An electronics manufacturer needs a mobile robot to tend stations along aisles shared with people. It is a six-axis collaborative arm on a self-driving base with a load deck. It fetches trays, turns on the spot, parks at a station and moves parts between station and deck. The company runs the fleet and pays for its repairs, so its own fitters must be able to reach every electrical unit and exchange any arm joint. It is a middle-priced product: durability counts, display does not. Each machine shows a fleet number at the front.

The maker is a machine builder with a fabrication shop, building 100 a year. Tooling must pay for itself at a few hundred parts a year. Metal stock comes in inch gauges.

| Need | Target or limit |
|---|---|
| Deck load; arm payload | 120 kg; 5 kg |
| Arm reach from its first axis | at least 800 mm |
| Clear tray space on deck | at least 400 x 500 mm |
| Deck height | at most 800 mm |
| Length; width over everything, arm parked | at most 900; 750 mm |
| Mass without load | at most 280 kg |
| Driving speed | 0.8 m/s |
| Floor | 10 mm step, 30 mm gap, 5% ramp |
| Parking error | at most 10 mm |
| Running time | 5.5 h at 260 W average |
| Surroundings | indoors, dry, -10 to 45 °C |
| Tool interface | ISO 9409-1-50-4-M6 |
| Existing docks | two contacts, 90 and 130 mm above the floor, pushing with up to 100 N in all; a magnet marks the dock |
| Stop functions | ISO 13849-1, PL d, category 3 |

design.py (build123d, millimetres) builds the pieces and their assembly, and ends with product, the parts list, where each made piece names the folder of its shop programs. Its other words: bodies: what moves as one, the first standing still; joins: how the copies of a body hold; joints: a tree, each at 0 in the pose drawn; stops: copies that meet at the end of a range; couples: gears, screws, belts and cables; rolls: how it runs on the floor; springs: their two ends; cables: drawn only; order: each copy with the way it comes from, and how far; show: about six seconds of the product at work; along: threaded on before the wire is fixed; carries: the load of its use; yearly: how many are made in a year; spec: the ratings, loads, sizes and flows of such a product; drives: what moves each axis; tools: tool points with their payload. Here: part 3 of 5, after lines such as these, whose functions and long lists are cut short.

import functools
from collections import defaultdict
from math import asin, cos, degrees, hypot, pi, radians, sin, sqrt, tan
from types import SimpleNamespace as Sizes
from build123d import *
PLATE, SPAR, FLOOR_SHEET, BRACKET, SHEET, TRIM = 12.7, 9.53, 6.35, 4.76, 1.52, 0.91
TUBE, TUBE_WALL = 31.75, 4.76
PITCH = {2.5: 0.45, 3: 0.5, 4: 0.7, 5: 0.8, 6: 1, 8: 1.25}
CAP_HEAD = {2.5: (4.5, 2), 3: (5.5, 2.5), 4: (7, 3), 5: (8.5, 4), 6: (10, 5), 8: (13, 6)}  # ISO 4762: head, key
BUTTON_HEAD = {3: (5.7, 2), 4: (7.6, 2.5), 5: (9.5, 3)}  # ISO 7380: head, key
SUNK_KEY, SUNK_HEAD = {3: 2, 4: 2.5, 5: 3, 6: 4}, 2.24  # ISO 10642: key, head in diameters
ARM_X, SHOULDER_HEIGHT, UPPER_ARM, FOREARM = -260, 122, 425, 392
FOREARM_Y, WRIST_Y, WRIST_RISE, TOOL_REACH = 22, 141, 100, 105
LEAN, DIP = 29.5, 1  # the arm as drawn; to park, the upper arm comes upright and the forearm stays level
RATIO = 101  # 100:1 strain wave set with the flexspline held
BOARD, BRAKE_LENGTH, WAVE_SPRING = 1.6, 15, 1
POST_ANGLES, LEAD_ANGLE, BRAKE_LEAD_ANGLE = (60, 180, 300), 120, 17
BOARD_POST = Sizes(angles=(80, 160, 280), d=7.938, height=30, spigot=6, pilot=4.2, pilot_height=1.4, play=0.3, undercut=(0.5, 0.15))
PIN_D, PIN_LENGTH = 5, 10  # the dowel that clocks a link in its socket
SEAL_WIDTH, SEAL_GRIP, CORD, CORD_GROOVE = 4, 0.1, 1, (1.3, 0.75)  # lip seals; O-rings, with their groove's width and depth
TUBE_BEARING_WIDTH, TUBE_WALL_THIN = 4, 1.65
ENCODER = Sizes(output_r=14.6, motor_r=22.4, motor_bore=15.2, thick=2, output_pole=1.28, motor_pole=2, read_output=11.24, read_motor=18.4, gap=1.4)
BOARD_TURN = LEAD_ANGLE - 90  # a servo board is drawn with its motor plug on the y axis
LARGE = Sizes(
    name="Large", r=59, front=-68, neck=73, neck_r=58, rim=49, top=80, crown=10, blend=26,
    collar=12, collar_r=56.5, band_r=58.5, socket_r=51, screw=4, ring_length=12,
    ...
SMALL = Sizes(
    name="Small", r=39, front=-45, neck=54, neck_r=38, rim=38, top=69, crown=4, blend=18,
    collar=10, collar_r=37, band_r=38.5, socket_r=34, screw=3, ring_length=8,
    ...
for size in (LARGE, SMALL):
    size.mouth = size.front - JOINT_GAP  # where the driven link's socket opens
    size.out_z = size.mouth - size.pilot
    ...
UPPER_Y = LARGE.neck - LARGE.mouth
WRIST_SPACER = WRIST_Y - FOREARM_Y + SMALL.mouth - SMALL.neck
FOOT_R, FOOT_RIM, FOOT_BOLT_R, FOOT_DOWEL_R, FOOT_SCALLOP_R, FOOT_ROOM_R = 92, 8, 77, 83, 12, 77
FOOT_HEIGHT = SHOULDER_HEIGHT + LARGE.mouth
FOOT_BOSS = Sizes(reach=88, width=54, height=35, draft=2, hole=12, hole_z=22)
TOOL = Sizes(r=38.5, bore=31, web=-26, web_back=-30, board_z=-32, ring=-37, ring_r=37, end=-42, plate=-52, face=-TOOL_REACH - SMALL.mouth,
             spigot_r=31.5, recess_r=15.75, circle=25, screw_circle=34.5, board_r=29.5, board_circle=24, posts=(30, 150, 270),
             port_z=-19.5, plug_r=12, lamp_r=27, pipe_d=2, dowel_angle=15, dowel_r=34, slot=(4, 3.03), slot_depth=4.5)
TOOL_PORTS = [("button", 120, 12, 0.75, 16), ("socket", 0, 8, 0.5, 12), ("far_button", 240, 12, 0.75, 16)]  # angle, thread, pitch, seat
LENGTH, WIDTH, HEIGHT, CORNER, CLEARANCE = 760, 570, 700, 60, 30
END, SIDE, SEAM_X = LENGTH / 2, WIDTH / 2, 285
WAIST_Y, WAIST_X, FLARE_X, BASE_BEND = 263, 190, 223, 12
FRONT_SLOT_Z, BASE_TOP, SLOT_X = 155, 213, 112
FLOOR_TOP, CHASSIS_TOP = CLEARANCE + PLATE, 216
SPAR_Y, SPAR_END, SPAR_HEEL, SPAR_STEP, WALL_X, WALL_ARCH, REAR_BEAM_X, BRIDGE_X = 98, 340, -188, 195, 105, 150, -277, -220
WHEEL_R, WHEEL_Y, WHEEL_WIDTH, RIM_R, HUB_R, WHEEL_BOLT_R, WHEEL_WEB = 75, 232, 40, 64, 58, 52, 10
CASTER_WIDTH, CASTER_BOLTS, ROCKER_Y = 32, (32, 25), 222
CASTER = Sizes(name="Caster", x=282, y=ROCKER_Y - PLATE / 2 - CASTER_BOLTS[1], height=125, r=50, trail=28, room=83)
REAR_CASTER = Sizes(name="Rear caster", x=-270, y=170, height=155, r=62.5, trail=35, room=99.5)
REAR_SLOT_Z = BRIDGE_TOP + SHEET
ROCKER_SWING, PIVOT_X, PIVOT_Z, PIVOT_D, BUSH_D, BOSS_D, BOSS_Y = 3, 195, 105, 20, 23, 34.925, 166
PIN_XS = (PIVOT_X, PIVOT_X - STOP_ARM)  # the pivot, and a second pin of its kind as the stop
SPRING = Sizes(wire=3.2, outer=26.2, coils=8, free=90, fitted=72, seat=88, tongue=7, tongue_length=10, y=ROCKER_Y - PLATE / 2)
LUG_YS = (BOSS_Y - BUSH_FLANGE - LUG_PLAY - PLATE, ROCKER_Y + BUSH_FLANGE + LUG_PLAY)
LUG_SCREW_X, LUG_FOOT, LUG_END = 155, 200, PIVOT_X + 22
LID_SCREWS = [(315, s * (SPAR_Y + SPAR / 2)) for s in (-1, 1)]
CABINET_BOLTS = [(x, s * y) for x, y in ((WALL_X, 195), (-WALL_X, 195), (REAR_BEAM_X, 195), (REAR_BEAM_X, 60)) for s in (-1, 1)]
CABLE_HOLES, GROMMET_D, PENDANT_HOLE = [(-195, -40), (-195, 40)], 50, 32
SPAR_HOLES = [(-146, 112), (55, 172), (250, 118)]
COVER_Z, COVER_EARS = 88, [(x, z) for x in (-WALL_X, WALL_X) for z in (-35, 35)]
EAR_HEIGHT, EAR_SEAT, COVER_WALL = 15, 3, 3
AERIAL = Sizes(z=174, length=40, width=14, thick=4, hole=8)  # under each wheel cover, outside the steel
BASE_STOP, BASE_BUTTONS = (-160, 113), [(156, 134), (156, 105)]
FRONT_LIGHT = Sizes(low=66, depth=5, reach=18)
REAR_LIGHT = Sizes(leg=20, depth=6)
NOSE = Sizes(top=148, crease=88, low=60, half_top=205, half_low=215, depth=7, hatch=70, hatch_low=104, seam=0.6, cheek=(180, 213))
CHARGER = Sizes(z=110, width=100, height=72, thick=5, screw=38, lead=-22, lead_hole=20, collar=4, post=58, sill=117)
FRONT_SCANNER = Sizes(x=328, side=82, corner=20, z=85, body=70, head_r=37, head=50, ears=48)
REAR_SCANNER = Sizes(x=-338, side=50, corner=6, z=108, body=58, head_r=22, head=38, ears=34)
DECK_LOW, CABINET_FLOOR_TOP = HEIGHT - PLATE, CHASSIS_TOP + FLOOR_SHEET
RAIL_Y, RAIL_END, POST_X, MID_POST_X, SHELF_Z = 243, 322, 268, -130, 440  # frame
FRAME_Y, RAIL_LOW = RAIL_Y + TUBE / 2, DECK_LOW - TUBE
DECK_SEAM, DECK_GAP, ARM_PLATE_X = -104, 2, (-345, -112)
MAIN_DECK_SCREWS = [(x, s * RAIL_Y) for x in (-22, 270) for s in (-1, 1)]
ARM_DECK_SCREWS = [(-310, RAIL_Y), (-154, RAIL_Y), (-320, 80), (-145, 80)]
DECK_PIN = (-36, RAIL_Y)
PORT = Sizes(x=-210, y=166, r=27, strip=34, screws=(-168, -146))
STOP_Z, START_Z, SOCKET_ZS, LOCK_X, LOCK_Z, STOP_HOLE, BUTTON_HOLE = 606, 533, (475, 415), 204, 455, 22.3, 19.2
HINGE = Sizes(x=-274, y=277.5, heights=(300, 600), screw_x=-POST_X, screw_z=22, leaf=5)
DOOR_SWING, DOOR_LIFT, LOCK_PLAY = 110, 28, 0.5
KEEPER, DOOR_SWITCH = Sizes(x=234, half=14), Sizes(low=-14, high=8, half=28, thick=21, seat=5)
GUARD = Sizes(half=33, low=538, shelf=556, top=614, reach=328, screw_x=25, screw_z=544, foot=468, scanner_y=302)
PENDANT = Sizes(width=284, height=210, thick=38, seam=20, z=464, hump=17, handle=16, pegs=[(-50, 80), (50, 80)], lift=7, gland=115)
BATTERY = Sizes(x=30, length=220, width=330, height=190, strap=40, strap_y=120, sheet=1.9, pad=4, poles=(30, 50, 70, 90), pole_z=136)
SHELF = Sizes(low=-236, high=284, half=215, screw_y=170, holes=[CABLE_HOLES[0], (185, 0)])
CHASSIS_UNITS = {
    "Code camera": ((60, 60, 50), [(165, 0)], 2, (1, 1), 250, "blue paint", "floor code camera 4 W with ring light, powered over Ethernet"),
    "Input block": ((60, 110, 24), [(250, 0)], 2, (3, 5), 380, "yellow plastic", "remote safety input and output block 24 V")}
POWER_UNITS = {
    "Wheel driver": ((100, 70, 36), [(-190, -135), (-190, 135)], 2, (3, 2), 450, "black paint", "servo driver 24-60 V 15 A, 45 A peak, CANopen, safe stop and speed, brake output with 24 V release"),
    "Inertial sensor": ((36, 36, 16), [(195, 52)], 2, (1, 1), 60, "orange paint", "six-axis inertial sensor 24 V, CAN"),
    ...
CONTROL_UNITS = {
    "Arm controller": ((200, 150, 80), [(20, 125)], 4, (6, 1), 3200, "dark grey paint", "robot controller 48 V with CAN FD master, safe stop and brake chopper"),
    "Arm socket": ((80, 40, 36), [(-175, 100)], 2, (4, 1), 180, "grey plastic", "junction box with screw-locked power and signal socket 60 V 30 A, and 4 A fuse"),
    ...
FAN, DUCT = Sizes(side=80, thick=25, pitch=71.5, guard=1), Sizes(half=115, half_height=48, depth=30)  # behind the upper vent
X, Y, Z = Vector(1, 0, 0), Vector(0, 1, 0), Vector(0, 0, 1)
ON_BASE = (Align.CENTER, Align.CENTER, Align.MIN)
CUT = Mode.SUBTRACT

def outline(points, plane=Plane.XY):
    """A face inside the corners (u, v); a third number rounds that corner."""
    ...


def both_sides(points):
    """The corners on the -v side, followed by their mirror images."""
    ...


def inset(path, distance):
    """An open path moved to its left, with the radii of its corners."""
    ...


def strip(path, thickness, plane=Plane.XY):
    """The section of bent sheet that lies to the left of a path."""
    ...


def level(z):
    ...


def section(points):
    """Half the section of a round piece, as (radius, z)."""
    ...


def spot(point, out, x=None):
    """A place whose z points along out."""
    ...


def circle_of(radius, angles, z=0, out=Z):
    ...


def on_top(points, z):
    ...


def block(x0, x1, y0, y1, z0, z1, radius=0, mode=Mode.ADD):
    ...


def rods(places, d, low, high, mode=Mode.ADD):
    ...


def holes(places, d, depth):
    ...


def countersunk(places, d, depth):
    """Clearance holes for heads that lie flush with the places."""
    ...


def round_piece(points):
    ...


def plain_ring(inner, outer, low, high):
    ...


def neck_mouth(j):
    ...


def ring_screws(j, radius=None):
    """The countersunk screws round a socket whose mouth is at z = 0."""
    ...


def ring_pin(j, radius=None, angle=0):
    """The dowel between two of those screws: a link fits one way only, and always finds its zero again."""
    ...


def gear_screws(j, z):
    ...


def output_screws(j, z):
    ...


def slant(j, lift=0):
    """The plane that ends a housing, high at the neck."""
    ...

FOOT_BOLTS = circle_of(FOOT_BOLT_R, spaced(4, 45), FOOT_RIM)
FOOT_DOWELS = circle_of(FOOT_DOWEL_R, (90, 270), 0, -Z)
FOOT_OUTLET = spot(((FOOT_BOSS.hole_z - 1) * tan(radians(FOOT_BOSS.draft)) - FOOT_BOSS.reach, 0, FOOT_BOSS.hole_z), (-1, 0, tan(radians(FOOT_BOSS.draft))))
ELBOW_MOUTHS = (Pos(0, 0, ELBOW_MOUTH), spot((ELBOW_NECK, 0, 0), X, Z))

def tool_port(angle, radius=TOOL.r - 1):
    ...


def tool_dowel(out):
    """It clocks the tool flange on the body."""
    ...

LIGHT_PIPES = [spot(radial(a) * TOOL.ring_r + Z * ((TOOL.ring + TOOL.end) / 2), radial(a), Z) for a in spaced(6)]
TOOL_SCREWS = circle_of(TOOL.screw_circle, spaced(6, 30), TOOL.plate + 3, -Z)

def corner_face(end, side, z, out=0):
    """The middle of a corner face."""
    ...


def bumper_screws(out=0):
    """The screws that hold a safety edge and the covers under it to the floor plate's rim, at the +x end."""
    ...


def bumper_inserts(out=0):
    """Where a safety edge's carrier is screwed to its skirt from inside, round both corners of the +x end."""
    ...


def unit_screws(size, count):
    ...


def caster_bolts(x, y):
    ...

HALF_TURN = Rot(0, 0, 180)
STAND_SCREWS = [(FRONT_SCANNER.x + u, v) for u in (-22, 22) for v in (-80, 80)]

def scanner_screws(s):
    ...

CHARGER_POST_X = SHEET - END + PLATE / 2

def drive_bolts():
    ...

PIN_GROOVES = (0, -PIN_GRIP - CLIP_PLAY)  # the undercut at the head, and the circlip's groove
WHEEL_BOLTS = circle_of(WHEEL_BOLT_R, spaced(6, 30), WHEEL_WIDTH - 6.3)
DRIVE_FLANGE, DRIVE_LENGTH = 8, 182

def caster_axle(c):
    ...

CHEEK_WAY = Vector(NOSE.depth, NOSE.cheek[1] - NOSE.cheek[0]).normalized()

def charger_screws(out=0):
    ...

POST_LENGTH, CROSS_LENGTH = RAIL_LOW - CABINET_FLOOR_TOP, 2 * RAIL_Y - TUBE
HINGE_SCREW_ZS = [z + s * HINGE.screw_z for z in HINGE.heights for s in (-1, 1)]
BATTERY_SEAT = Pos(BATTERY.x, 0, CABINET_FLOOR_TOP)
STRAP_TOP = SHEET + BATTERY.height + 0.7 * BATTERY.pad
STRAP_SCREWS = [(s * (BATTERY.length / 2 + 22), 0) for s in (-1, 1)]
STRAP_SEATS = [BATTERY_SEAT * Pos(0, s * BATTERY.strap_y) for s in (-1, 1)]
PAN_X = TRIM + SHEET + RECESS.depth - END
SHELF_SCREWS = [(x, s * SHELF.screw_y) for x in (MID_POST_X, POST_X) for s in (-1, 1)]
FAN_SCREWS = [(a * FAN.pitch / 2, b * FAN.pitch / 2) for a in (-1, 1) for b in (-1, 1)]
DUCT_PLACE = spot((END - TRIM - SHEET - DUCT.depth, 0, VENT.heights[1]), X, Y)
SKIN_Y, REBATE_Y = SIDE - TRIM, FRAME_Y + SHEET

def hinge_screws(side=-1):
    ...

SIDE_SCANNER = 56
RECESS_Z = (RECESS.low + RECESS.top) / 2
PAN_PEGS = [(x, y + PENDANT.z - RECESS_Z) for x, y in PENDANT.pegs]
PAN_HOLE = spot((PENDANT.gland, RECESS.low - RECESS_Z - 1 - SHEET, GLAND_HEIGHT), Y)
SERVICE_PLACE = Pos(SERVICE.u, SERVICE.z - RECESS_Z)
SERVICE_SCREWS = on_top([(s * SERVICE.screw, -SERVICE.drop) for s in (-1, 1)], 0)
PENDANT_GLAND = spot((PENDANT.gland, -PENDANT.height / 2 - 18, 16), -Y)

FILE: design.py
def make_pendant():
    """Seen from its screen; z = 0 is its back, and the handle hangs on two pegs."""
    p, u, v = PENDANT, PENDANT.width / 2, PENDANT.height / 2
    rim = [(-u, -v, 14), (u, -v, 14), (u, v + p.hump, 14), (52, v + p.hump, 12), (30, v, 12), (-u, v, 14)]
    wells = [(x, 10 - v) for x in (11 - u, 0, u - 11)] + [(11 - u, v - 10), (0, v - 8), (u - 11, v + p.hump - 10)]
    with BuildPart() as pendant:
        extrude(outline(rim), p.thick)
        chamfer(pendant.faces().sort_by(Axis.Z)[-1].edges(), 3)
        fillet(pendant.faces().sort_by(Axis.Z)[0].edges(), 4)
        extrude(outline(rim, level(p.seam)), 0.8, mode=CUT)  # the seam between its shells
        extrude(outline(inset([rim[-1], *rim, rim[0]], 0.6)[1:-1], level(p.seam)), 0.8)
        block(78, u - 4, 4 - v, -15, -4, 0, 8)  # cover of the lead's terminals
        block(-111, -85, -88, -20, 0, 6, 8, CUT)  # finger groove
        holes([spot((x, y, -4), -Z) for x, y in wells], 7, 10)  # wells of the shells' screws
        extrude(strip([(92, -10), (92, 88, 34), (-92, 88, 34), (-92, -10)], 26), -p.handle)
        for side in (-1, 1):  # the handle's palm rests
            extrude(outline([(side * x, y, 10) for x, y in ((78, -24), (105, 28), (86, 66), (66, 66), (50, 28))]), -p.handle)
        block(-120, 84, -78, 80, p.thick - 1, p.thick, 1, CUT)
        rods([Pos(72, v - 2)], 16, p.thick, p.thick + 5)  # mode switch
        block(69.5, 74.5, v - 9, v + 5, p.thick, p.thick + 14, 2)
        rods([Pos(92, v - 2)], 9, p.thick, p.thick + 2)  # power button
        rods([Pos(120, 35)], 20, -5, 0)  # enabling switch
        rods([PENDANT_GLAND], 10, -18, 0)
        rods([PENDANT_GLAND * Pos(0, 0, -4 * k) for k in range(5)], 14, -2, 0)  # ribs of the strain relief
        for x, y in p.pegs:  # keyholes
            block(x - 2.8, x + 2.8, y - p.lift, y + 2.7, -p.handle, 3 - p.handle, 2.7, CUT)
            block(x - 4.8, x + 4.8, y - p.lift - 4.8, y + 4.8, 3 - p.handle, 6 - p.handle, 4.7, CUT)
            holes([spot((x, y - p.lift, -p.handle), -Z)], 9.4, 4)
    return pendant.part


def make_pendant_screen():
    with BuildPart() as screen:
        block(-120, 84, -78, 80, 0, 1, 1)
    return screen.part


def make_pendant_keys():
    """Seven pairs of jog keys on one mat."""
    with BuildPart() as keys:
        block(-1, 1, -60, 60, 0, 0.4)
        with BuildSketch():
            with GridLocations(0, 19, 1, 7):
                SlotOverall(32, 13)
        extrude(amount=0.8)
        with GridLocations(19, 19, 2, 7):
            Cylinder(5.5, 1.8, align=ON_BASE)
    return keys.part


def make_pendant_peg():
    return round_piece([(0, 0), (2.71, 0), (2.71, SHEET + 3.1), (4.5, SHEET + 3.1), (4.5, SHEET + 5), (0, SHEET + 5)])


def make_pendant_stop_collar():
    return plain_ring(5, 20, 0, 4)


# ---------------------------------------------------------------- decks
def deck_corner(end):
    return [(end * (END - CORNER), -SIDE, 4), (end * END, CORNER - SIDE, 4)]


def make_main_deck():
    with BuildPart() as deck:
        extrude(outline(both_sides([(DECK_SEAM + DECK_GAP / 2, -SIDE), *deck_corner(1)])), PLATE)
        countersunk(on_top(MAIN_DECK_SCREWS, PLATE - 0.3), 4, PLATE)
        holes(on_top([(DECK_PIN[0], s * DECK_PIN[1]) for s in (-1, 1)], PLATE), 6, PLATE)  # fixture pins
    return deck.part


def arm_deck():
    """The near half of the deck round the arm's foot."""
    edge = DECK_SEAM - DECK_GAP / 2
    extrude(outline([(edge, -SIDE), *deck_corner(-1), (-END, -DECK_GAP / 2), (edge, -DECK_GAP / 2)]), PLATE)
    holes([Pos(ARM_X, 0, PLATE)], 2 * FOOT_R + 2, PLATE)
    countersunk(on_top([(x, -y) for x, y in ARM_DECK_SCREWS], PLATE - 0.3), 4, PLATE)


def make_near_arm_deck():
    with BuildPart() as deck:
        arm_deck()
    return deck.part


def make_far_arm_deck():
    with BuildPart() as deck:
        arm_deck()
        mirror(about=Plane.XZ, mode=Mode.REPLACE)
        holes([Pos(PORT.x, PORT.y, PLATE)], 2 * PORT.r, PLATE)
        block(PORT.x, DECK_SEAM, PORT.y - PORT.strip / 2, PORT.y + PORT.strip / 2, 0, PLATE, mode=CUT)
    return deck.part


def make_port_strip():
    """It closes the slot through which a tool's cable is laid into the deck's port."""
    half = PORT.strip / 2 - 0.4
    with BuildPart() as filler:
        block(PORT.x, DECK_SEAM - DECK_GAP / 2, -half, half, 0, PLATE)
        holes([Pos(PORT.x, 0, PLATE)], 2 * PORT.r, PLATE)
        countersunk(on_top([(x, 0) for x in PORT.screws], PLATE - 0.3), 4, PLATE)
    return filler.part


# ---------------------------------------------------------------- panel parts: z = 0 is the panel's face
def make_stop_button():
    return round_piece([(0, -38), (11, -38), (11, 0), (30, 0), (30, 1.5), (14, 1.5), (14, 6), (5, 6), (5, 2), (0, 2)])


def make_guarded_stop_button():
    return round_piece([(0, -38), (11, -38), (11, 0), (23, 0), (23, 6), (28, 10), (28, 15), (21, 15), (19, 6), (5, 6), (5, 2), (0, 2)])


def make_stop_knob():
    return round_piece([(0, -4), (5.015, -4), (5.015, 0), (12, 0), (12, 3), (17, 3), (17, 12, 2), (0, 13.5)])


def make_lit_button():
    return round_piece([(0, -20), (9.5, -20), (9.5, 0), (11.5, 0), (11.5, 1.2), (10.5, 2), (7.5, 2), (7.5, 0.5), (0, 0.5)])


def make_button_cap():
    return plain_ring(0, 7.4, 0.5, 2.3)


def make_panel_socket():
    return round_piece([(0, -28), (11, -28), (11, 0), (17.5, 0), (17.5, 3), (16, 4), (9, 4), (9, -8), (0, -8)])


def make_socket_cap(tether):
    """A dust cap, with its tether or tab."""
    with BuildPart() as cap:
        revolve(section([(0, -4), (9.02, -4), (9.02, 0), (13.5, 0), (13.5, 6, 2), (0, 6)]), Axis.Z)
        block(-2, 2, *sorted((0, tether)), 0, 2.5, 1)
    return cap.part


def make_panel_nut(d):
    with BuildPart() as nut:
        with BuildSketch():
            RegularPolygon(d / 2 + 2, 6, major_radius=False)
            Circle(d / 2, mode=CUT)
        extrude(amount=3)
    return nut.part


LOCK_DEPTH = SKIN_Y - FRAME_Y + LOCK_PLAY


def make_lock_body():
    return round_piece([(7.05, 4), (11, 4), (14, 0), (9.5, 0), (9.5, 0.3 - LOCK_DEPTH), (5.05, 0.3 - LOCK_DEPTH), (5.05, -3), (7.05, -3)])


def make_lock_plug():
    with BuildPart() as plug:
        revolve(section([(0, 4), (7, 4), (7, -2.95), (5, -2.95), (5, -LOCK_DEPTH), (0, -LOCK_DEPTH)]), Axis.Z)
        block(-3, 3, -3, 3, -LOCK_DEPTH - 2.5, -LOCK_DEPTH)
        block(-0.8, 0.8, -4.5, 4.5, -2, 4, mode=CUT)  # keyway
        holes([spot((0, 0, -LOCK_DEPTH - 2.5), -Z)], 4, 9)
    return plug.part


def make_key_switch():
    with BuildPart() as switch:
        revolve(section([(0, -36), (9.5, -36), (9.5, 0), (14, 0), (11, 4), (0, 4)]), Axis.Z)
        block(-4.5, 4.5, -0.8, 0.8, -2, 4, mode=CUT)  # keyway
    return switch.part


def make_lock_cam():
    with BuildPart() as cam:
        block(-9, 42, -8, 8, -LOCK_DEPTH - 2.5, -LOCK_DEPTH, 5)
        block(-3.03, 3.03, -3.03, 3.03, -LOCK_DEPTH - 2.5, -LOCK_DEPTH, mode=CUT)
    return cam.part


# ---------------------------------------------------------------- fasteners
def hex_socket(key, top, depth):
    with BuildSketch(level(top)) as socket_:
        RegularPolygon(key / 2, 6, major_radius=False)
    extrude(socket_.sketch, -depth, mode=CUT)


def shank(d, length):
    return [(0, -length), (0.38 * d, -length), (d / 2, 0.12 * d - length)]


def make_cap_screw(d, length):
    head, key = CAP_HEAD[d]
    with BuildPart() as screw:
        revolve(section([*shank(d, length), (d / 2, 0), (head / 2, 0), (head / 2, 0.9 * d), (0.45 * head, d), (0, d)]), Axis.Z)
        hex_socket(key, d, 0.55 * d)
    return screw.part


def make_button_screw(d, length):
    head, key = BUTTON_HEAD[d]
    with BuildPart() as screw:
        revolve(section([*shank(d, length), (d / 2, 0), (head / 2, 0), (head / 2, 0.1 * d), (0.42 * head, 0.3 * d), (0.22 * head, 0.55 * d), (0, 0.55 * d)]), Axis.Z)
        hex_socket(key, 0.55 * d, 0.35 * d)
    return screw.part


def make_countersunk_screw(d, length):
    head = SUNK_HEAD * d / 2
    with BuildPart() as screw:
        revolve(section([*shank(d, length), (d / 2, d / 2 - head), (head, 0), (0, 0)]), Axis.Z)
        hex_socket(SUNK_KEY[d], 0, 0.44 * d)
    return screw.part


def make_set_screw(d, length):
    with BuildPart() as screw:
        revolve(section([*shank(d, length), (d / 2, 0), (0, 0)]), Axis.Z)
        hex_socket(d / 2, 0, 0.6 * d)
    return screw.part


def make_dowel(d, length):
    r = d / 2 + 0.005
    return round_piece([(0, 0), (r - 0.5, 0), (r, 0.6), (r, length - 0.6), (r - 0.5, length), (0, length)])


def make_pull_dowel():
    """DIN 7979 D: a thread in its end takes the extractor."""
    with BuildPart() as pin:
        add(make_dowel(PIN_D, PIN_LENGTH).moved(Pos(0, 0, -PIN_LENGTH)))
        holes([Pos()], 3, 5)
    return pin.part


def make_clinch_nut():
    return round_piece([(2, -0.9), (2.7, -0.9), (2.7, 0), (3.95, 0), (3.95, 2), (2, 2)])


# ---------------------------------------------------------------- where each copy sits, and when it goes in
PLACES, BODIES = defaultdict(list), defaultdict(list, base=[])
JOINS, JOINTS, COUPLES, DRIVES, STOPS, SPRINGS, WHEELS, ORDER = [], [], [], [], [], [], [], []


def copy(piece, place, body="base"):
    PLACES[piece].append(place)
    BODIES[body].append(name := f"{piece}-{len(PLACES[piece])}")
    return name


def join(how, first, *others):
    JOINS.extend([first, other, how] for other in others)


def xyz(vector):
    return [round(v, 4) for v in vector]


def out_of(place):
    return place.z_axis.direction


def put(copies, way=None, travel=300, path=None):
    step = {"put": [copies] if isinstance(copies, str) else list(copies)}
    return step | ({"path": [xyz(p) for p in path]} if path else {"from": xyz(way), "travel": travel} if way else {})


def group(name, *steps):
    ORDER.append({"group": name, "steps": list(steps)})
    return "@" + name


def fasten(piece, places, body="base", travel=45, path=None, locked=True):
    """A step for each direction in which these screws go in. Screws through PC-ABS go in dry: thread lock would crack it."""
    by_way, piece = defaultdict(list), piece + " with thread lock" * locked
    for place in places:
        by_way[tuple(xyz(out_of(place)))].append(copy(piece, place, body))
    return [put(names, Vector(way), travel, path) for way, names in by_way.items()]


def hinge(name, on, moves, place, **words):
    JOINTS.append({"name": name, "type": "hinge", "on": on, "moves": moves, "at": xyz(place.position), "axis": xyz(out_of(place)), **words})


def grommets(piece, plate, places, travel=25):
    names = [copy(piece, place) for place in places]
    join("snap", plate, *names)
    return put(names, out_of(places[0]), travel)


def panel_part(piece, cap, place, nut, cap_z=0, body="base"):
    """A button or socket goes in from outside, its nut from behind."""
    parts = [copy(piece, place, body), copy(cap, place * Pos(0, 0, cap_z), body)]
    if cap_z:
        join("press", *parts)  # knob or cap comes fitted to its unit
    return [put(parts, out_of(place), 60), put(copy(nut, place * Pos(0, 0, -SHEET - 3), body), -out_of(place), 45)]


def cam_lock(place, body, plug_body):
    out = out_of(place)
    return [put([copy("Lock body", place, body), copy("Lock plug", place, plug_body)], out, 50),
            put(copy("Panel nut M19", place * Pos(0, 0, -SHEET - 3), body), -out, 40),
            put(copy("Lock cam", place, plug_body), -out, 20),
            *fasten("Button screw M4x8", [place * spot((0, 0, -LOCK_DEPTH - 2.5), -Z)], plug_body, 20)]


def mount_units(units, z, way):
    steps = []
    for name, (size, places, count, *_) in units.items():
        for x, y in places:
            steps += [put(copy(name, Pos(x, y, z)), **way),
                      *fasten("Button screw M4x8", on_top([(x + u, y + v) for u, v in unit_screws(size, count)], z + 2), path=way.get("path"))]
    return steps


def web(y, thickness):
    """The place of a plate drawn in x and z, whose inner face is at y."""
    return Location(Plane.XZ.offset(-y - thickness if y > 0 else -y))


def wall(x):
    return Location(Plane.YZ.offset(x - PLATE / 2))


def build_chassis():
    floor = copy("Floor plate", Pos(0, 0, CLEARANCE))
    spars = [copy("Spar", web(s * SPAR_Y, SPAR)) for s in (-1, 1)]
    bridge = copy("Caster bridge", Pos(0, 0, REAR_CASTER.height))
    post, shelf = copy("Charger post", wall(CHARGER_POST_X)), copy("Scanner shelf", Pos(0, 0, REAR_SCANNER.z - SPAR))
    beam = copy("Rear beam", wall(REAR_BEAM_X))
    walls = [copy("Cross wall", wall(x)) for x in (-WALL_X, WALL_X)]
    lugs = [copy("Pivot lug", web(s * y, PLATE)) for s in (-1, 1) for y in LUG_YS]
    join("weld", floor, *spars, *walls, *lugs, post)  # MAG fillet welds, in a jig
    for spar in spars:
        join("weld", spar, bridge, beam, *walls)
    join("weld", bridge, beam, post)
    join("weld", post, shelf)
    ORDER.extend([put(floor), put(spars, Z), put(post, Z), put(shelf, Z), put(bridge, -X), put(beam, Z), put(walls, Z), put(lugs, Z)])
    ORDER.extend(grommets("Spar grommet", spar, [web(s * SPAR_Y, SPAR) * Pos(p) for p in SPAR_HOLES]) for s, spar in zip((-1, 1), spars))


def build_caster(name, c, side, on):
    top = Pos(c.x, side * c.y, c.height)
    parts = [copy(f"{c.name} plate", top, on), copy(f"{c.name} fork", top, f"{name} fork"), copy(f"{c.name} wheel", top * caster_axle(c), f"{name} wheel")]
    hinge(f"{name} swivel", on, f"{name} fork", top * Pos(0, 0, -10.5))
    hinge(f"{name} wheel", f"{name} fork", f"{name} wheel", top * caster_axle(c))
    WHEELS.append([f"{name} wheel", parts[2]])
    ORDER.extend([put(parts, -Z, c.height + 20), *fasten("Cap screw M6x12", [top * spot((u, v, -4), -Z) for u, v in caster_bolts(0, 0)], on, c.height)])


def build_running_gear(side, name):
    out, body = Y * side, f"{name} rocker"
    along = lambda x, y, z, way=1: spot((x, side * y, z), out * way, X)
    arm = copy("Rocker", web(side * (ROCKER_Y - PLATE), PLATE), body)
    boss = copy("Rocker boss", along(PIVOT_X, BOSS_Y, PIVOT_Z), body)
    pad = copy("Caster pad", Pos(CASTER.x, side * CASTER.y, CASTER.height) * Rot(0, 0, 90 - 90 * side), body)
    bushes = [copy("Pivot bush", along(PIVOT_X, y, PIVOT_Z, way), body) for y, way in ((ROCKER_Y, 1), (BOSS_Y, -1))]
    join("weld", arm, boss, pad)
    join("press", boss, *bushes)
    rocker = group(body, put(arm), put(boss, -out, 80), put(pad, -out, 100), put(bushes[0], out, 40), put(bushes[1], -out, 40))
    heads = [along(x, LUG_YS[1] + PLATE, PIVOT_Z) for x in PIN_XS]
    pins, clips = [copy("Pivot pin", head) for head in heads], [copy("Circlip", head * Pos(0, 0, PIN_GROOVES[1] - 1.25)) for head in heads]
    JOINS.extend([pin, clip, "snap"] for pin, clip in zip(pins, clips))
    foot = Vector(-WALL_X, side * SPRING.y, SPRING.seat)
    spring = copy("Rocker spring", Pos(foot))
    SPRINGS.append({"copy": spring, "from": [body, xyz(foot)], "to": ["base", xyz(foot + Z * SPRING.fitted)]})
    # The floor, under wheel and caster, sets a rocker's angle
    hinge(body, "base", body, spot((PIVOT_X, side * ROCKER_Y, PIVOT_Z), Y), range=[-ROCKER_SWING, ROCKER_SWING], holds_by="load")
    STOPS.extend({"joint": body, "at": s * ROCKER_SWING, "between": [arm, pins[1]]} for s in (-1, 1))
    seat, axle, wheel = spot((0, side * ROCKER_Y, WHEEL_R), out, X * -side), along(0, WHEEL_Y, WHEEL_R), f"{name} wheel"
    drive = [copy("Wheel drive", seat, body), copy("Wheel hub", seat, wheel)]
    rim, tyre = copy("Wheel rim", axle, wheel), copy("Tyre", axle, wheel)
    join("press", rim, tyre)
    hinge(wheel, body, wheel, spot(axle.position, Y))
    WHEELS.append([wheel, tyre])
    DRIVES.append({"joint": wheel, "by": drive, "rated": 23, "peak": 65, "speed": round(degrees(800 / WHEEL_R)), "brake": True})
    ORDER.extend([put(rocker, path=[Z * 14, X * 500]), put(pins, out, 130), put(clips, -out, 12),
                  *fasten("Set screw M5x12", [spot((PIVOT_X + PIVOT_D / 2 - 0.02 + 12, side * (LUG_YS[1] + PLATE / 2), PIVOT_Z), X)], travel=20),
                  put(spring, -X, 40), put(drive, out, 260),
                  *fasten("Countersunk screw M6x20", [seat * p for p in on_top(drive_bolts(), DRIVE_FLANGE)], body)])
    ORDER.extend([put(group(wheel, put(rim), put(tyre, out, 60)), out, 80), *fasten("Cap screw M6x12", [axle * p for p in WHEEL_BOLTS], wheel)])
    build_caster(f"{name} front caster", CASTER, side, body)
    build_caster(f"{name} rear caster", REAR_CASTER, side, "base")


def build_floor_scanner(name, s, path):
    parts = [copy(f"{name} scanner", Pos(s.x, 0, s.z)), copy(f"{name} scanner window", Pos(s.x, 0, s.z + s.body))]
    ORDER.extend([put(parts, path=path), *fasten("Button screw M4x8", on_top(scanner_screws(s), s.z + 4))])


def safety_edge(turn):
    """It is screwed to its skirt on the bench, and goes on and off with it."""
    return [put(copy("Safety edge", turn), turn.x_axis.direction, 200), *fasten("Button screw M4x8", [turn * p for p in bumper_inserts(-SHEET)], travel=20)]

def build_end_covers():
    skirt_, lid, foot = copy("Front skirt", Pos()), Pos(0, 0, FRONT_SLOT_Z - SHEET), Vector(END - SHEET - NOSE.depth + 0.02, NOSE.cheek[0])
    tops = [copy("Front top", lid), copy("Front top", lid * Pos(0, 0, SHEET) * Rot(180, 0, 0)), copy("Hatch top", lid)]
    cheeks = [copy("Nose cheek", spot(foot, CHEEK_WAY.cross(Z), CHEEK_WAY)),
              copy("Nose cheek", spot((foot.X, -foot.Y), (-CHEEK_WAY.Y, -CHEEK_WAY.X), (CHEEK_WAY.X, -CHEEK_WAY.Y)) * Pos(0, 0, -TRIM))]
    nose, hatch = copy("Nose panel", Pos()), copy("Hatch", Location(Plane.YZ.offset(END - SHEET - NOSE.depth)))
    join("weld", skirt_, *tops, nose)  # TIG stitches inside, 15 long in every 100, ground flush outside
    join("weld", nose, *cheeks)
    join("glue", nose, hatch)
    steps = [put(skirt_), put(group("nose", put(nose), put(cheeks, X, 20)), -X, 120), put(tops, Z, 40), put(hatch, X, 30)]
    for side in (-1, 1):
        corner = corner_face(1, side, FRONT_SLOT_Z)
        way = out_of(corner)
        light = copy("Front light", Location(Plane(corner.position, x_dir=way, z_dir=way.cross(Z)).offset(-SPAR / 2)))
        led = copy("LED strip", corner * Pos(0, -45, -FRONT_LIGHT.depth) * Rot(0, 0, 90))
        join("glue", light, skirt_, led)
        steps += [put(light, way, 40), put(led, -way, 20)]
    ORDER.extend([put(group("front cover", *steps, *safety_edge(Pos())), X, 200), *fasten("Button screw M4x8", on_top(LID_SCREWS, FRONT_SLOT_Z))])

    skirt_, top = copy("Rear skirt", HALF_TURN), copy("Rear top", HALF_TURN * Pos(0, 0, REAR_SLOT_Z - SHEET))
    join("weld", skirt_, top)  # stitched like the front cover
    steps = [put(skirt_), put(top, Z, 40)]
    for side, turn in ((1, Pos(0, 0, REAR_SLOT_Z - SHEET - PLATE)), (-1, Pos(0, 0, REAR_SLOT_Z - SHEET) * Rot(180, 0, 0))):
        corner = corner_face(-1, side, REAR_SLOT_Z - SHEET - PLATE / 2, -REAR_LIGHT.depth)
        light, led = copy("Rear light", HALF_TURN * turn), copy("LED strip", corner)
        join("glue", light, top, led)
        steps += [put(light, out_of(corner), 40), put(led, -out_of(corner), 20)]
    face = spot((-END, 0, CHARGER.z), -X, -Y)
    pad = [copy("Charging plate", face), *(copy("Charging contact", face * Pos(0, v, CHARGER.thick - 2)) for v in (-20, 20))]
    join("glue", *pad)  # the electrodes come potted in
    ORDER.extend([put(group("rear cover", *steps, *safety_edge(HALF_TURN)), -X, 200), *fasten("Button screw M4x8", [HALF_TURN * p for p in on_top(LID_SCREWS, REAR_SLOT_Z)]),
                  put(pad, -X, 20), *fasten("Countersunk screw M4x20", [HALF_TURN * p for p in charger_screws(CHARGER.thick)])])


def build_base():
    build_chassis()
    build_running_gear(-1, "right")
    build_running_gear(1, "left")
    ORDER.extend(mount_units(CHASSIS_UNITS, FLOOR_TOP, {"way": Z}))
    ORDER.extend([put(copy("Scanner stand", Pos(FRONT_SCANNER.x, 0, FLOOR_TOP)), Z), *fasten("Button screw M4x12", on_top(STAND_SCREWS, FLOOR_TOP + BRACKET))])
    build_floor_scanner("Front", FRONT_SCANNER, [Z * 2, X * 150])
    build_floor_scanner("Rear", REAR_SCANNER, [Z * (CHARGER.sill + 1 - REAR_SCANNER.z), -X * 120])
    for side, name in ((-1, "Near side cover"), (1, "Far side cover")):
        face = lambda x, z: spot((x, side * WAIST_Y, z), Y * side, X * -side)
        cover, aerial = copy(name, Pos()), copy("Aerial", face(0, AERIAL.z))
        join("glue", cover, aerial)  # it comes self-adhesive
        steps = [put(cover), put(aerial, Y * side, 20), *panel_part("Guarded stop button", "Guarded stop knob", face(*BASE_STOP), "Panel nut M22", 6)]
        if side < 0:
            for button, place in zip(("Start button", "Reset button"), BASE_BUTTONS):
                steps += panel_part(button, button + " cap", face(*place), "Panel nut M19")
        hub = face(0, COVER_Z)
        ORDER.append(put(group(name.lower(), *steps), Y * side, 100))
        ORDER.extend([put(copy("Wheel cover", hub), Y * side, 60), *fasten("Cap screw M4x12", [hub * p for p in on_top(COVER_EARS, EAR_SEAT)], locked=False)])
    ORDER.extend([put(copy("Slot floor", Pos(0, 0, FRONT_SLOT_Z - SHEET)), Z, 100),
                  *fasten("Button screw M4x8", on_top([(LUG_SCREW_X, s * (y + PLATE / 2)) for s in (-1, 1) for y in LUG_YS], FRONT_SLOT_Z))])
    build_end_covers()
    for turn in (Pos(), HALF_TURN):
        ORDER.extend(put(copy(f"{hand} edge cap", turn), turn.y_axis.direction * side, 40) for hand, side in (("Right", -1), ("Left", 1)))
        ORDER.extend(fasten("Cap screw M4x16", [turn * p for p in bumper_screws(5)]))


def build_frame():
    floor = copy("Cabinet floor", Pos(0, 0, CHASSIS_TOP))
    upright = lambda piece, x, s: copy(piece, Pos(x, s * RAIL_Y, CABINET_FLOOR_TOP) * Rot(0, 0, 90 - 90 * s))
    posts = {(x, s): upright("Post" if x == MID_POST_X else "Corner post", x, s) for x in (-POST_X, MID_POST_X, POST_X) for s in (-1, 1)}
    across = lambda piece, x, top: copy(piece, spot((x, -CROSS_LENGTH / 2, top - TUBE / 2), Y, -X))
    rails = {s: copy("Long rail", spot((-RAIL_END, s * RAIL_Y, DECK_LOW - TUBE / 2), X, Y)) for s in (-1, 1)}
    shelf_rails = {x: across("Shelf rail", x, SHELF_Z) for x in (MID_POST_X, POST_X)}
    deck_rails = [across("Cross rail", x, DECK_LOW) for x in (-22, POST_X)]
    arm_rails = [across("Cross rail", x, DECK_LOW - PLATE) for x in (TUBE / 2 - RAIL_END + 2, MID_POST_X - 34)]
    plate, pad = copy("Arm plate", Pos(0, 0, DECK_LOW - PLATE)), copy("Arm pad", Pos(ARM_X, 0, DECK_LOW))
    pan = copy("Battery tray", BATTERY_SEAT)
    join("weld", floor, pan, *posts.values())  # MAG fillet welds, in a jig
    for (x, s), post in posts.items():
        join("weld", post, rails[s], *([shelf_rails[x]] if x in shelf_rails else []))
    for rail in rails.values():
        join("weld", rail, *deck_rails, *arm_rails, plate)
    join("weld", plate, pad)  # inside the pad's bore; the plate is welded from below, so that the decks lie flat
    frame = group("cabinet frame", put(floor), put(pan, Z, 40), put(posts.values(), Z, 100), put(shelf_rails.values(), Z), put(rails.values(), Z, 100),
                  put(deck_rails + arm_rails, Z, 100), put(plate, Z, 60), put(pad, Z, 40))
    ORDER.extend([put(frame, Z, 100), *fasten("Cap screw M6x16", on_top(CABINET_BOLTS, CABINET_FLOOR_TOP)),
                  grommets("Plate grommet", plate, [Pos(ARM_X, 0, DECK_LOW - PLATE)], 40)])
    return floor, pad


def build_electrics(floor):
    ORDER.extend([grommets("Floor grommet", floor, on_top(CABLE_HOLES, CHASSIS_TOP), 40), *mount_units(POWER_UNITS, CABINET_FLOOR_TOP, {"path": [Z * 80, X * 700]}),
                  put(copy("Battery", BATTERY_SEAT * Pos(0, 0, SHEET)), path=[Z * 18, Y * -500])])  # no cable lies in its way through the near door
    for side, seat in zip((-1, 1), STRAP_SEATS):
        strap, pad = copy("Battery strap", seat), copy("Battery pad", seat * Pos(0, 0, STRAP_TOP))
        join("glue", strap, pad)
        ORDER.extend([put(group(f"padded {strap}", put(strap), put(pad, -Z, 210)), path=[Z * 10, Y * side * 200]),
                      *fasten("Cap screw M6x8", [seat * p for p in on_top(STRAP_SCREWS, BATTERY.sheet)], path=[Z * 80, Y * side * 200])])
    top = SHELF_Z + FLOOR_SHEET
    shelf = copy("Shelf", Pos(0, 0, SHELF_Z))
    loaded = group("control shelf", put(shelf), grommets("Floor grommet", shelf, on_top(SHELF.holes, SHELF_Z)),
                   *mount_units(CONTROL_UNITS, top, {"way": Z, "travel": 120}))
    ORDER.extend([put(loaded, path=[Z * 8, X * 600]), *fasten("Button screw M4x12", on_top(SHELF_SCREWS, top), path=[Z * 110, X * 600])])


def panel_screws(x, heights):
    return fasten("Button screw M4x8", [spot((x, s * REBATE_Y, z), Y * s) for s in (-1, 1) for z in heights])


def end_trims(panel, turn, way):
    trims = [copy(name, turn) for name in ("Upper end trim", "Lower end trim")]
    join("glue", panel, *trims)  # acrylic transfer tape
    return put(trims, way, 130)


def build_rear_panel():
    panel = copy("Rear panel", HALF_TURN)
    back = spot((PAN_X, 0, RECESS_Z), -X, -Y)
    pan = copy("Pendant pan", back)
    pegs = [copy("Pendant peg", back * p) for p in on_top(PAN_PEGS, 0)]
    join("weld", panel, pan)
    join("press", pan, *pegs)
    inlet, key = back * SERVICE_PLACE, corner_face(-1, -1, LOCK_Z, -TRIM)
    steps = [put(panel), put(pan, X, 150), put(pegs, -X, 80), grommets("Pendant grommet", pan, [back * PAN_HOLE]), end_trims(panel, HALF_TURN, -X),
             put(copy("Service socket", inlet), X, 30), *fasten("Cap screw M3x8", [inlet * p * Pos(0, 0, SHEET) for p in SERVICE_SCREWS]),
             put(copy("Brake key switch", key), out_of(key), 60), put(copy("Panel nut M19", key * Pos(0, 0, -SHEET - 3)), -out_of(key), 45)]
    for side in (-1, 1):
        steps += panel_part("Stop button", "Stop knob", corner_face(-1, side, STOP_Z, -TRIM), "Panel nut M22", 6)
    ORDER.extend([put(group("rear panel", *steps), -X, 200), *panel_screws(-POST_X, [LOCK_Z])])
    return pegs, back * Pos(0, PENDANT.z - RECESS_Z, SHEET + PENDANT.handle)


def build_door(side, name):
    out, body, plug = Y * side, f"{name.lower()} door", f"{name.lower()} lock"
    inner = spot((0, side * SKIN_Y, 0), -out, X * side)
    door = copy(f"{name} door", inner, body)
    bracket = copy("Scanner bracket", Rot(0, 0, 90 - 90 * side), body)
    steps = [put(door), put(bracket, path=[Z * 22, out * -80])]
    for z in HINGE.heights:
        pivot, hand = Pos(HINGE.x, side * HINGE.y, z), "Far hinge" if side > 0 else "Hinge"
        halves = [copy(f"{hand} leaf", pivot), copy(f"{hand} strap", pivot, body)]
        join("weld", door, halves[1])
        steps.append(put(halves[1], -out, 40))
        ORDER.extend([put(halves[0], out, 40), *fasten("Countersunk screw M4x12", [pivot * p for p in hinge_screws(side)])])
    trims = [copy(f"{end} door trim", inner * Pos(0, 0, -TRIM), body) for end in ("Upper", "Lower")]
    join("weld", door, bracket)
    join("glue", door, *trims)  # acrylic transfer tape
    eye = spot((0, side * GUARD.scanner_y, GUARD.shelf + SIDE_SCANNER / 2), out, X * -side)
    guard = spot((0, side * GUARD.reach, 0), out, X * -side)
    lock = spot((LOCK_X, side * SKIN_Y, LOCK_Z), out, X)
    steps += [put(trims, out, 80), put([copy("Side scanner", eye, body), copy("Side scanner window", eye, body)], out, 100),
              *fasten("Cap screw M3x8", [spot((s * 20, side * (GUARD.scanner_y - 7), GUARD.shelf - BRACKET), -Z) for s in (-1, 1)], body, 30),
              put(copy("Scanner guard", guard, body), out, 30),
              *fasten("Countersunk screw M4x12", [guard * Pos(s * GUARD.screw_x, GUARD.screw_z, FLOOR_SHEET - 0.3) for s in (-1, 1)], body)]
    switch = spot((POST_X, side * REBATE_Y, HINGE.heights[1]), out, X)
    ORDER.extend([put(copy("Door switch", switch), out, 40), *fasten("Cap screw M4x12", [switch * Pos(0, s * HINGE.screw_z, DOOR_SWITCH.seat) for s in (-1, 1)])])
    hinge(plug, body, plug, lock)
    hinge(body, "base", body, spot(pivot.position, Z * side), range=[0, DOOR_SWING], after={plug: 90}, holds_by="hand")
    STOPS.extend([{"joint": body, "at": 0, "between": [door, "Front panel-1"]}, {"joint": body, "at": DOOR_SWING, "between": halves}])
    ORDER.append(put(group(body, *steps, *cam_lock(lock, body, plug)), path=[Z * DOOR_LIFT, out * 120]))  # onto its pins; the deck then keeps it there


def build_front_panel():
    panel = copy("Front panel", Pos())
    duct, nuts = copy("Fan duct", DUCT_PLACE), [copy("Clinch nut", DUCT_PLACE * p) for p in on_top(FAN_SCREWS, SHEET)]
    join("press", duct, *nuts)
    join("weld", panel, duct)  # stitched
    face = lambda z: corner_face(1, -1, z, -TRIM)
    steps = [put(panel), put(group("fan duct", put(duct), put(nuts, X, 40)), -X, 150), end_trims(panel, Pos(), X),
             put(copy("Fan", DUCT_PLACE), -X, 40), put(copy("Fan guard", DUCT_PLACE * Pos(0, 0, -FAN.thick - FAN.guard)), -X, 40),
             *fasten("Cap screw M4x35", [DUCT_PLACE * spot((u, v, -FAN.thick - FAN.guard), -Z) for u, v in FAN_SCREWS]),
             *panel_part("Stop button", "Stop knob", face(STOP_Z), "Panel nut M22", 6), *panel_part("Start button", "Start button cap", face(START_Z), "Panel nut M19"),
             *panel_part("Ethernet socket", "Ethernet socket cap", face(SOCKET_ZS[0]), "Panel nut M22", 4),
             *panel_part("USB socket", "USB socket cap", face(SOCKET_ZS[1]), "Panel nut M22", 4)]
    ORDER.extend([put(group("front panel", *steps), X, 200), *panel_screws(POST_X, [*HINGE_SCREW_ZS[:2], LOCK_Z])])


def build_decks():
    low, head = Pos(0, 0, DECK_LOW), HEIGHT - 0.3
    ORDER.extend([put(copy("Main deck", low), Z, 60), *fasten("Countersunk screw M4x20", on_top(MAIN_DECK_SCREWS, head)),
                  put([copy("Near arm deck", low), copy("Far arm deck", low), copy("Port strip", low * Pos(0, PORT.y))], Z, 60),
                  *fasten("Countersunk screw M4x20", on_top([(x, s * y) for x, y in ARM_DECK_SCREWS for s in (-1, 1)] + [(x, PORT.y) for x in PORT.screws], head))])


def hang_pendant(pegs, place):
    front = place * Pos(0, 0, PENDANT.thick)
    stop = front * Pos(120, PENDANT.height / 2 - 8)
    parts = [copy("Pendant", place), copy("Pendant screen", front * Pos(0, 0, -1)), copy("Pendant keys", front * Pos(112, -18)),
             copy("Pendant stop collar", stop), copy("Pendant stop knob", stop * Pos(0, 0, 4))]
    join("rests", parts[0], *pegs)  # it hangs by two keyholes
    ORDER.append(put(parts, path=[Z * PENDANT.lift, -X * 100]))


UP_ARM = Vector(-sin(radians(LEAN)), 0, cos(radians(LEAN)))
ALONG_FOREARM = Vector(cos(radians(DIP)), 0, -sin(radians(DIP)))
UP_WRIST = ALONG_FOREARM.cross(Y)
SHOULDER = Vector(ARM_X, 0, HEIGHT + SHOULDER_HEIGHT)
ELBOW = SHOULDER + UP_ARM * UPPER_ARM
WRIST = ELBOW + ALONG_FOREARM * FOREARM
AXES = {1: spot(SHOULDER, Z, Y), 2: spot(SHOULDER + Y * UPPER_Y, Y, UP_ARM), 3: spot(ELBOW + Y * UPPER_Y, Y, -UP_ARM),
        4: spot(WRIST + Y * FOREARM_Y, -Y, -ALONG_FOREARM), 5: spot(WRIST + Y * WRIST_Y, -UP_WRIST, -Y),
        6: spot(WRIST + Y * WRIST_Y + UP_WRIST * WRIST_RISE, -ALONG_FOREARM, -UP_WRIST)}
LINKS = ["base", "shoulder", "upper arm", "forearm", "wrist 1", "wrist 2", "tool"]
SIZE_OF = {n: LARGE if n <= 3 else SMALL for n in AXES}
HOUSING_LINK = {n: LINKS[n if n <= 2 else n - 1] for n in AXES}
OUTPUT_LINK = {n: LINKS[n - 1 if n <= 2 else n] for n in AXES}
NECKS = {n: AXES[n] * neck_mouth(SIZE_OF[n]) for n in AXES}
FOOT_PLACE, ELBOW_PLACE, TOOL_PLACE = Pos(ARM_X, 0, HEIGHT), spot(ELBOW + Y * FOREARM_Y, Y, ALONG_FOREARM), AXES[6] * Pos(0, 0, SMALL.mouth)
OUTPUT_MOUTHS = {1: FOOT_PLACE * Pos(0, 0, FOOT_HEIGHT), 2: NECKS[1], 3: ELBOW_PLACE * ELBOW_MOUTHS[0], 4: NECKS[5], 5: NECKS[6], 6: TOOL_PLACE}
ELBOW_BEND = 90 + LEAN + DIP
RANGES = {n: [-360, 360] for n in AXES} | {3: [-160 - ELBOW_BEND, 160 - ELBOW_BEND]}
TORQUES = {"Large": (140, 204), "Small": (14, 36)}  # the gears' limits for mean torque and for repeated peaks


def build_joint(n):
    """One joint module, built on the bench from both ends of its housing. Only magnets, stator, encoder rings and posts are bonded, so gear, brake, bearings and seals come out again."""
    j, at, mouth, extra = SIZE_OF[n], AXES[n], OUTPUT_MOUTHS[n], WRIST_SPACER * (n == 4)
    case, output, rotor, back = HOUSING_LINK[n], OUTPUT_LINK[n], f"J{n} rotor", out_of(at)
    turned, over = mouth * Pos(0, 0, extra - j.mouth), Rot(180, 0, 0)
    part = lambda piece, body, z=0, place=at, turn=Pos(): copy(f"{j.name} {piece}", place * Pos(0, 0, z) * turn, body)
    screws = lambda d, length, places, body, place=at: fasten(f"Cap screw M{d}x{length}", [place * p for p in places], body)
    three = lambda piece, angles, z: [copy(piece, at * p, case) for p in circle_of(j.post_circle, angles, z)]

    shaft, magnets = part("motor shaft", rotor), part("rotor", rotor)
    bearings = [[part("bearing inner ring", rotor, z), part("bearing outer ring", case, z)] for z in (j.front_bearing, j.rear_bearing)]
    housing, stator, adapter = part("housing", case), part("stator", case), part("adapter plate", case)
    seals = [part("adapter seal", case, j.shoulder - SEAL_WIDTH), part("flange seal", output, j.out_z - 0.5, turned, over)]
    clips = [part("bore circlip", case, j.front_bearing - j.bore_groove[1]), part("shaft circlip", rotor, j.cam_z - j.shaft_groove[1])]
    gear = [part("flexspline", case), part("circular spline", output, place=turned), part("wave generator", rotor),
            part("rear gear O-ring", case, j.gear_back), part("front gear O-ring", output, j.out_z, turned, over)]
    disc = copy("Spacer flange" if extra else f"{j.name} output flange", mouth, output)
    tube, brake = part("centre tube", output, place=turned), [part("brake", case, j.wall), part("brake disc", rotor, j.wall)]
    steady = [part("tube bearing inner ring", output, j.shaft_back + 0.5), part("tube bearing outer ring", rotor, j.shaft_back + 0.5)]
    bushes = [part("mouth bush", output, j.tube_front, turn=over), part("mouth bush", output, j.track_z)]
    carrier, fast_ring = part("encoder carrier", rotor), copy("Motor encoder ring", at * Pos(0, 0, j.ring_z), rotor)
    slow_ring = part("output encoder ring", output, j.ring_z, turned)
    posts = three("Board post", BOARD_POST.angles, j.wall)
    join("press", shaft, bearings[0][0], bearings[1][0], gear[2], carrier)
    join("press", tube, disc, steady[0], *bushes)
    join("glue", housing, *posts)
    JOINS.extend([[adapter, seals[0], "press"], [disc, seals[1], "press"], [adapter, clips[0], "snap"], [shaft, clips[1], "snap"],
                  [shaft, magnets, "glue"], [housing, stator, "glue"], [carrier, fast_ring, "glue"], [tube, slow_ring, "glue"]])  # retaining compound
    spindle = group(rotor, put(shaft), put(magnets, back, 80), put(bearings[1], back, 50))
    sealed = [group(f"joint {n} adapter", put(adapter), put(seals[0], back, 20)), group(f"joint {n} flange", put(disc), put(seals[1], back, 20))]
    core = group(f"joint {n} tube", put(tube), put(bushes[0], -back, 20), put(steady, back, 20))
    encoder = group(f"joint {n} encoder", put(carrier), put(fast_ring, back, 20))
    module = group(
        f"joint {n}", put(housing), put(stator, -back, 80), put(part("wave spring", case, j.rear_bearing + j.bearing_w), -back, 90), put(spindle, -back, 110),
        put(sealed[0], -back, 60), put(bearings[0], -back, 50), put(clips[0], -back, 50), put(gear, -back, 50), put(clips[1], -back, 20),
        *screws(j.screw, j.gear_length, gear_screws(j, j.gear_front), case), put(sealed[1], -back, 40), *screws(j.screw, j.out_length, output_screws(j, j.out_seat), output, turned),
        put(brake, back, 80), *screws(3, 20, circle_of(j.brake_circle, POST_ANGLES, j.wall + BRAKE_LENGTH), case),
        put(core, back, 170), put(encoder, back, 70), put(slow_ring, back, 70), put(bushes[1], back, 70),
        put(three("Cap standoff", POST_ANGLES, j.wall), back, 70), put(posts, back, 70), put(part("servo board", case, j.board_z, at * Rot(0, 0, BOARD_TURN)), back, 70),
        *screws(3, 8, circle_of(j.post_circle, BOARD_POST.angles, j.board_z + j.board), case))
    hinge(f"J{n}", LINKS[n - 1], LINKS[n], at * Pos(0, 0, j.gear_back), range=RANGES[n])
    hinge(rotor, case, rotor, at)
    COUPLES.append({"follows": rotor, "drive": f"J{n}", "ratio": -RATIO if n <= 2 else RATIO, "between": [gear[2], gear[1]], "unit": True})
    DRIVES.append({"joint": f"J{n}", "by": [stator, magnets], "rated": TORQUES[j.name][0], "peak": TORQUES[j.name][1], "speed": 225, "brake": True})
    return Sizes(group=module, housing=housing, flange=disc)


def close_socket(j, mouth, body, collar, link):
    """The dowel, the ring of screws, then the band that is stretched over them; "opened" stands for stretched"""
    place = mouth * ring_pin(j)
    pin = copy("Pull dowel", place, body)
    join("press", pin, collar, link)
    screws = fasten(f"Countersunk screw M{j.screw}x{j.ring_length}", [mouth * p for p in ring_screws(j)], body, 20)
    return [put(pin, out_of(place), 20), *screws, {"put": [copy("Wide band" if mouth is NECKS[5] else f"{j.name} band", mouth, body)], "in_place": "opened"}]


def build_tool():
    t, back = TOOL, out_of(TOOL_PLACE)
    body, glow = copy("Tool body", TOOL_PLACE, "tool"), copy("Light ring", TOOL_PLACE, "tool")
    pipes = [copy("Light pipe", TOOL_PLACE * p, "tool") for p in LIGHT_PIPES]
    dowel = copy("Dowel 3x8", TOOL_PLACE * tool_dowel(Z) * Pos(0, 0, -4), "tool")
    join("glue", body, glow, *pipes)
    join("press", body, dowel)
    ports = [(piece, TOOL_PLACE * tool_port(angle)) for piece, (_, angle, *_) in zip(("Teach button", "Tool socket", "Teach button"), TOOL_PORTS)]
    return body, group("tool end", put(body), *(put(copy(piece, p, "tool"), out_of(p), 30) for piece, p in ports),
                 put([copy("Board spacer", TOOL_PLACE * p, "tool") for p in circle_of(t.board_circle, t.posts)], -back, 30),
                 put(copy("Tool board", TOOL_PLACE * Pos(0, 0, t.board_z) * Rot(0, 180, 0), "tool"), -back, 30),
                 *fasten("Cap screw M3x8", [TOOL_PLACE * p for p in circle_of(t.board_circle, t.posts, t.board_z - BOARD, -Z)], "tool"),
                 *(put(pipe, out_of(TOOL_PLACE * p), 20) for pipe, p in zip(pipes, LIGHT_PIPES)),
                 put(glow, -back, 20), put(dowel, -back, 20), put(copy("Tool flange", TOOL_PLACE, "tool"), -back, 20),
                 *fasten("Cap screw M2.5x12", [TOOL_PLACE * p for p in TOOL_SCREWS], "tool"))


def build_arm(pad):
    """The arm is built, wired and measured on the bench, and goes onto the vehicle in one piece; its lead's plug passes the arm plate's grommet."""
    m, (tool_body, tool) = {n: build_joint(n) for n in AXES}, build_tool()
    forearm_mouth = ELBOW_PLACE * ELBOW_MOUTHS[1]
    foot, plug = copy("Foot", FOOT_PLACE), copy("Blanking plug", FOOT_PLACE * FOOT_OUTLET)
    upper, elbow, forearm = copy("Upper tube", NECKS[2], "upper arm"), copy("Elbow", ELBOW_PLACE, "forearm"), copy("Forearm tube", forearm_mouth, "forearm")
    join("press", foot, plug)
    join("glue", elbow, forearm)  # retaining compound: at 10 MPa this socket bears 360 N m, without its screws
    # What goes on, its size, the socket's mouth, from which side, the body, and the two pieces that meet there
    chain = [(m[1].group, LARGE, OUTPUT_MOUTHS[1], 1, "base", foot, m[1].flange), (m[2].group, LARGE, NECKS[1], 1, "shoulder", m[1].housing, m[2].flange),
             (upper, LARGE, NECKS[2], 1, "upper arm", m[2].housing, upper), (m[3].group, LARGE, NECKS[3], -1, "upper arm", m[3].housing, upper),
             (elbow, LARGE, OUTPUT_MOUTHS[3], -1, "forearm", elbow, m[3].flange), (forearm, SMALL, forearm_mouth, 1, "forearm", elbow, forearm),
             (m[4].group, SMALL, NECKS[4], -1, "forearm", m[4].housing, forearm), (m[5].group, SMALL, NECKS[5], -1, "wrist 1", m[5].housing, m[4].flange),
             (m[6].group, SMALL, NECKS[6], -1, "wrist 2", m[6].housing, m[5].flange), (tool, SMALL, TOOL_PLACE, -1, "tool", tool_body, m[6].flange)]
    steps = [put(foot), put(plug, -X + Z * tan(radians(FOOT_BOSS.draft)), 20)]
    for what, j, mouth, way, *meeting in chain:
        steps += [put(what, out_of(mouth) * way, 60), *close_socket(j, mouth, *meeting)]
    for n, at in AXES.items():
        j, case = SIZE_OF[n], HOUSING_LINK[n]
        gasket = copy(f"{j.name} gasket", at * Location(slant(j)), case)
        join("glue", m[n].housing, gasket)
        steps += [put(gasket, out_of(at), 70), put(copy("Green cap" if n in (1, 3) else f"{j.name} cap", at, case), out_of(at), 70),
                  *fasten(f"Cap screw M3x{j.cap_screw}", [at * p for p in circle_of(j.post_circle, POST_ANGLES, j.cap_seat)], case, locked=False)]
    dowels = [copy("Dowel 6x16", FOOT_PLACE * Pos(p.position) * Pos(0, 0, -10)) for p in FOOT_DOWELS]
    join("press", pad, *dowels)
    ORDER.extend([put(dowels, Z, 30), put(group("arm", *steps), Z, 60)])
    for bolt in FOOT_BOLTS:
        ORDER.extend(fasten("Cap screw M8x20", [FOOT_PLACE * bolt], path=[Z * 22, bolt.x_axis.direction * 60]))


build_base()
cabinet_floor, arm_pad = build_frame()
build_electrics(cabinet_floor)
pendant_seat = build_rear_panel()
build_front_panel()
build_door(-1, "Near")
build_door(1, "Far")
build_decks()
build_arm(arm_pad)
hang_pendant(*pendant_seat)


# ---------------------------------------------------------------- pieces
ARM_GREY, GREEN, DARK, WHITE, TURQUOISE = "#b7c4d3 paint", "#56ab4b", "#38393b paint", "#f7f7f3 paint", "#2fd3e0 plastic"
RED, YELLOW, SATIN = "#e01f26 plastic", "#e6cf2e plastic", "aluminium"
CAST, BAR, STEEL, THIN = "aluminium A356", "aluminium 6061-T6", "mild steel S235", "steel DC01"


def made(material, finish, *names):
    return {name: {"folder": name.lower().replace(" ", "_"), "material": material, "finish": finish} for name in names}


def bought(name, finish, grams, material=None, **words):
    return {"bought": name, "finish": finish, "grams": grams, **({"material": material} if material else {}), **words}


def threads(places, d, depth, male=False, pitch=None, start=0):
    return [{"male": male, "d": d, "pitch": pitch or PITCH[d], "from": xyz((p * Pos(0, 0, -start)).position), "to": xyz((p * Pos(0, 0, -depth)).position)} for p in places]


def joint_parts(j, gear, motor, bearing, tube_bearing, brake, grams):
    gear = f"strain wave reducer {gear}, 100:1, hollow, with crossed roller bearing, lip seal and O-rings"
    motor, brake = f"frameless servo motor {motor}, with thermistor", f"spring-applied brake 48 V {brake} N m, floating disc"
    steady = f"sealed ball bearing {tube_bearing}, {2 * j.tube_journal:g} x {2 * j.tube_bearing_r:g} x {TUBE_BEARING_WIDTH}"
    seal = lambda shaft, bore, width: bought(f"rotary shaft seal {2 * shaft:g} x {2 * bore:g} x {width}, FKM", "black rubber", round(shaft / 8, 1), "rubber")
    clip = lambda kind, r, groove: bought(f"{kind} {2 * r:g} x {groove[1] - 0.1:.1f}", "blackened steel", round(r / 8, 1), "spring steel")
    return {f"{j.name} {name}": piece for name, piece in {
        "flexspline": bought(gear, "steel", grams[0], "steel"),
        "circular spline": bought(gear, "blackened steel", grams[1], "steel", threads=threads(output_screws(j, j.out_z), j.screw, j.out_length - 2)),
        "wave generator": bought(gear, "steel", grams[2], "steel"),
        "front gear O-ring": bought(gear, "black rubber", 0.2, "rubber"), "rear gear O-ring": bought(gear, "black rubber", 0.2, "rubber"),
        "stator": bought(motor, "copper", grams[3]), "rotor": bought(motor, "blackened steel", grams[4]),
        "bearing inner ring": {"bought": f"BEARING {bearing}"}, "bearing outer ring": {"bought": f"BEARING {bearing}"},
        "tube bearing inner ring": bought(steady, "steel", j.tube_journal / 5, "steel"), "tube bearing outer ring": bought(steady, "steel", j.tube_journal / 4, "steel"),
        "adapter seal": seal(j.land_r, j.bearing_r, SEAL_WIDTH), "flange seal": seal(j.nose_r, *j.nose_seal),
        "shaft circlip": clip("circlip DIN 471", j.end_r, j.shaft_groove),
        "bore circlip": clip("spiral retaining ring without lugs, for a bore groove", j.bearing_r, j.bore_groove),
        "wave spring": bought(f"wave spring washer for bearing {bearing}, 2.2 high when free", "blackened steel", round(j.bearing_r / 25, 1), "spring steel"),
        "brake": bought(brake, "zinc steel", grams[5]), "brake disc": bought(brake, "dark grey plastic", grams[6]),
        "mouth bush": bought(f"cable bush for a bore of {2 * j.tube_bore:.1f}", "white plastic", 0.1, "nylon"),
        "output encoder ring": bought(f"two-track nonius magnet ring {2 * ENCODER.output_r:g} x {2 * j.tube_journal - 1:g}, 32 pole pairs of {ENCODER.output_pole}, on steel", "dark grey plastic", 6)}.items()}


def panel_unit(name, cap, unit, finish, cap_finish, grams, d):
    return {name: bought(unit, finish, grams, threads=threads([Pos()], d, 14, True, 1, 0.5)), cap: bought(unit, cap_finish, 6 if d > 20 else 2)}


def caster_parts(c, fork, wheel):
    name = f"swivel caster {2 * c.r:g} x {CASTER_WIDTH}, polyurethane, ball bearings, 200 kg"
    return {f"{c.name} plate": bought(name, "zinc steel", 230, "steel"), f"{c.name} fork": bought(name, "zinc steel", fork, "steel"), f"{c.name} wheel": bought(name, "#2b2b2b plastic", wheel)}


WHEEL_DRIVE = "servo gear motor 48 V 400 W 3000 rpm with encoder, brake and planetary gearbox 20:1, 23 N m at the hub"
CHARGING = "charging contact plate 60 V 30 A, with a reed switch for the dock's magnet"
LOCK, TEACH = "quarter-turn cam lock 19", "teach pendant 24 V with screen, jog keys, two-channel stop and enabling switch, 5 m lead with plug"
SCANNERS = {"Front": "laser scanner 24 V 8 W, 25 m, 270 deg", "Rear": "laser scanner 24 V 4 W, 10 m, 270 deg", "Side": "area laser scanner 24 V 4 W, 270 deg"}
SCREW_NORMS = {"Cap": "ISO4762", "Button": "ISO7380", "Countersunk": "ISO10642", "Set": "ISO4026"}
PIECES = {
    **made(CAST, ARM_GREY, "Foot", "Large housing", "Small housing", "Elbow"),
    **made(BAR, SATIN, "Upper tube", "Forearm tube", "Main deck", "Near arm deck", "Far arm deck", "Port strip", "Shelf"),
    **made(BAR, "aluminium", "Large output flange", "Small output flange", "Spacer flange", "Large adapter plate", "Small adapter plate", "Board post"),
    **made(BAR, "#1d1d1f paint", "Tool body", "Tool flange"), **made(BAR, DARK, "Scanner guard", "Hatch"),
    **made("alloy steel 42CrMo4", "steel", "Large motor shaft", "Small motor shaft"), **made("alloy steel 42CrMo4", "zinc steel", "Pivot pin"),
    **made("stainless steel 304", "steel", "Large centre tube", "Small centre tube", "Large encoder carrier", "Small encoder carrier"),
    **made("PC-ABS", ARM_GREY.replace("paint", "plastic"), "Large cap", "Small cap"), **made("PC-ABS", DARK.replace("paint", "plastic"), "Wheel cover"),
    "Green cap": {"folder": "large_cap", "material": "PC-ABS", "finish": GREEN + " plastic"},
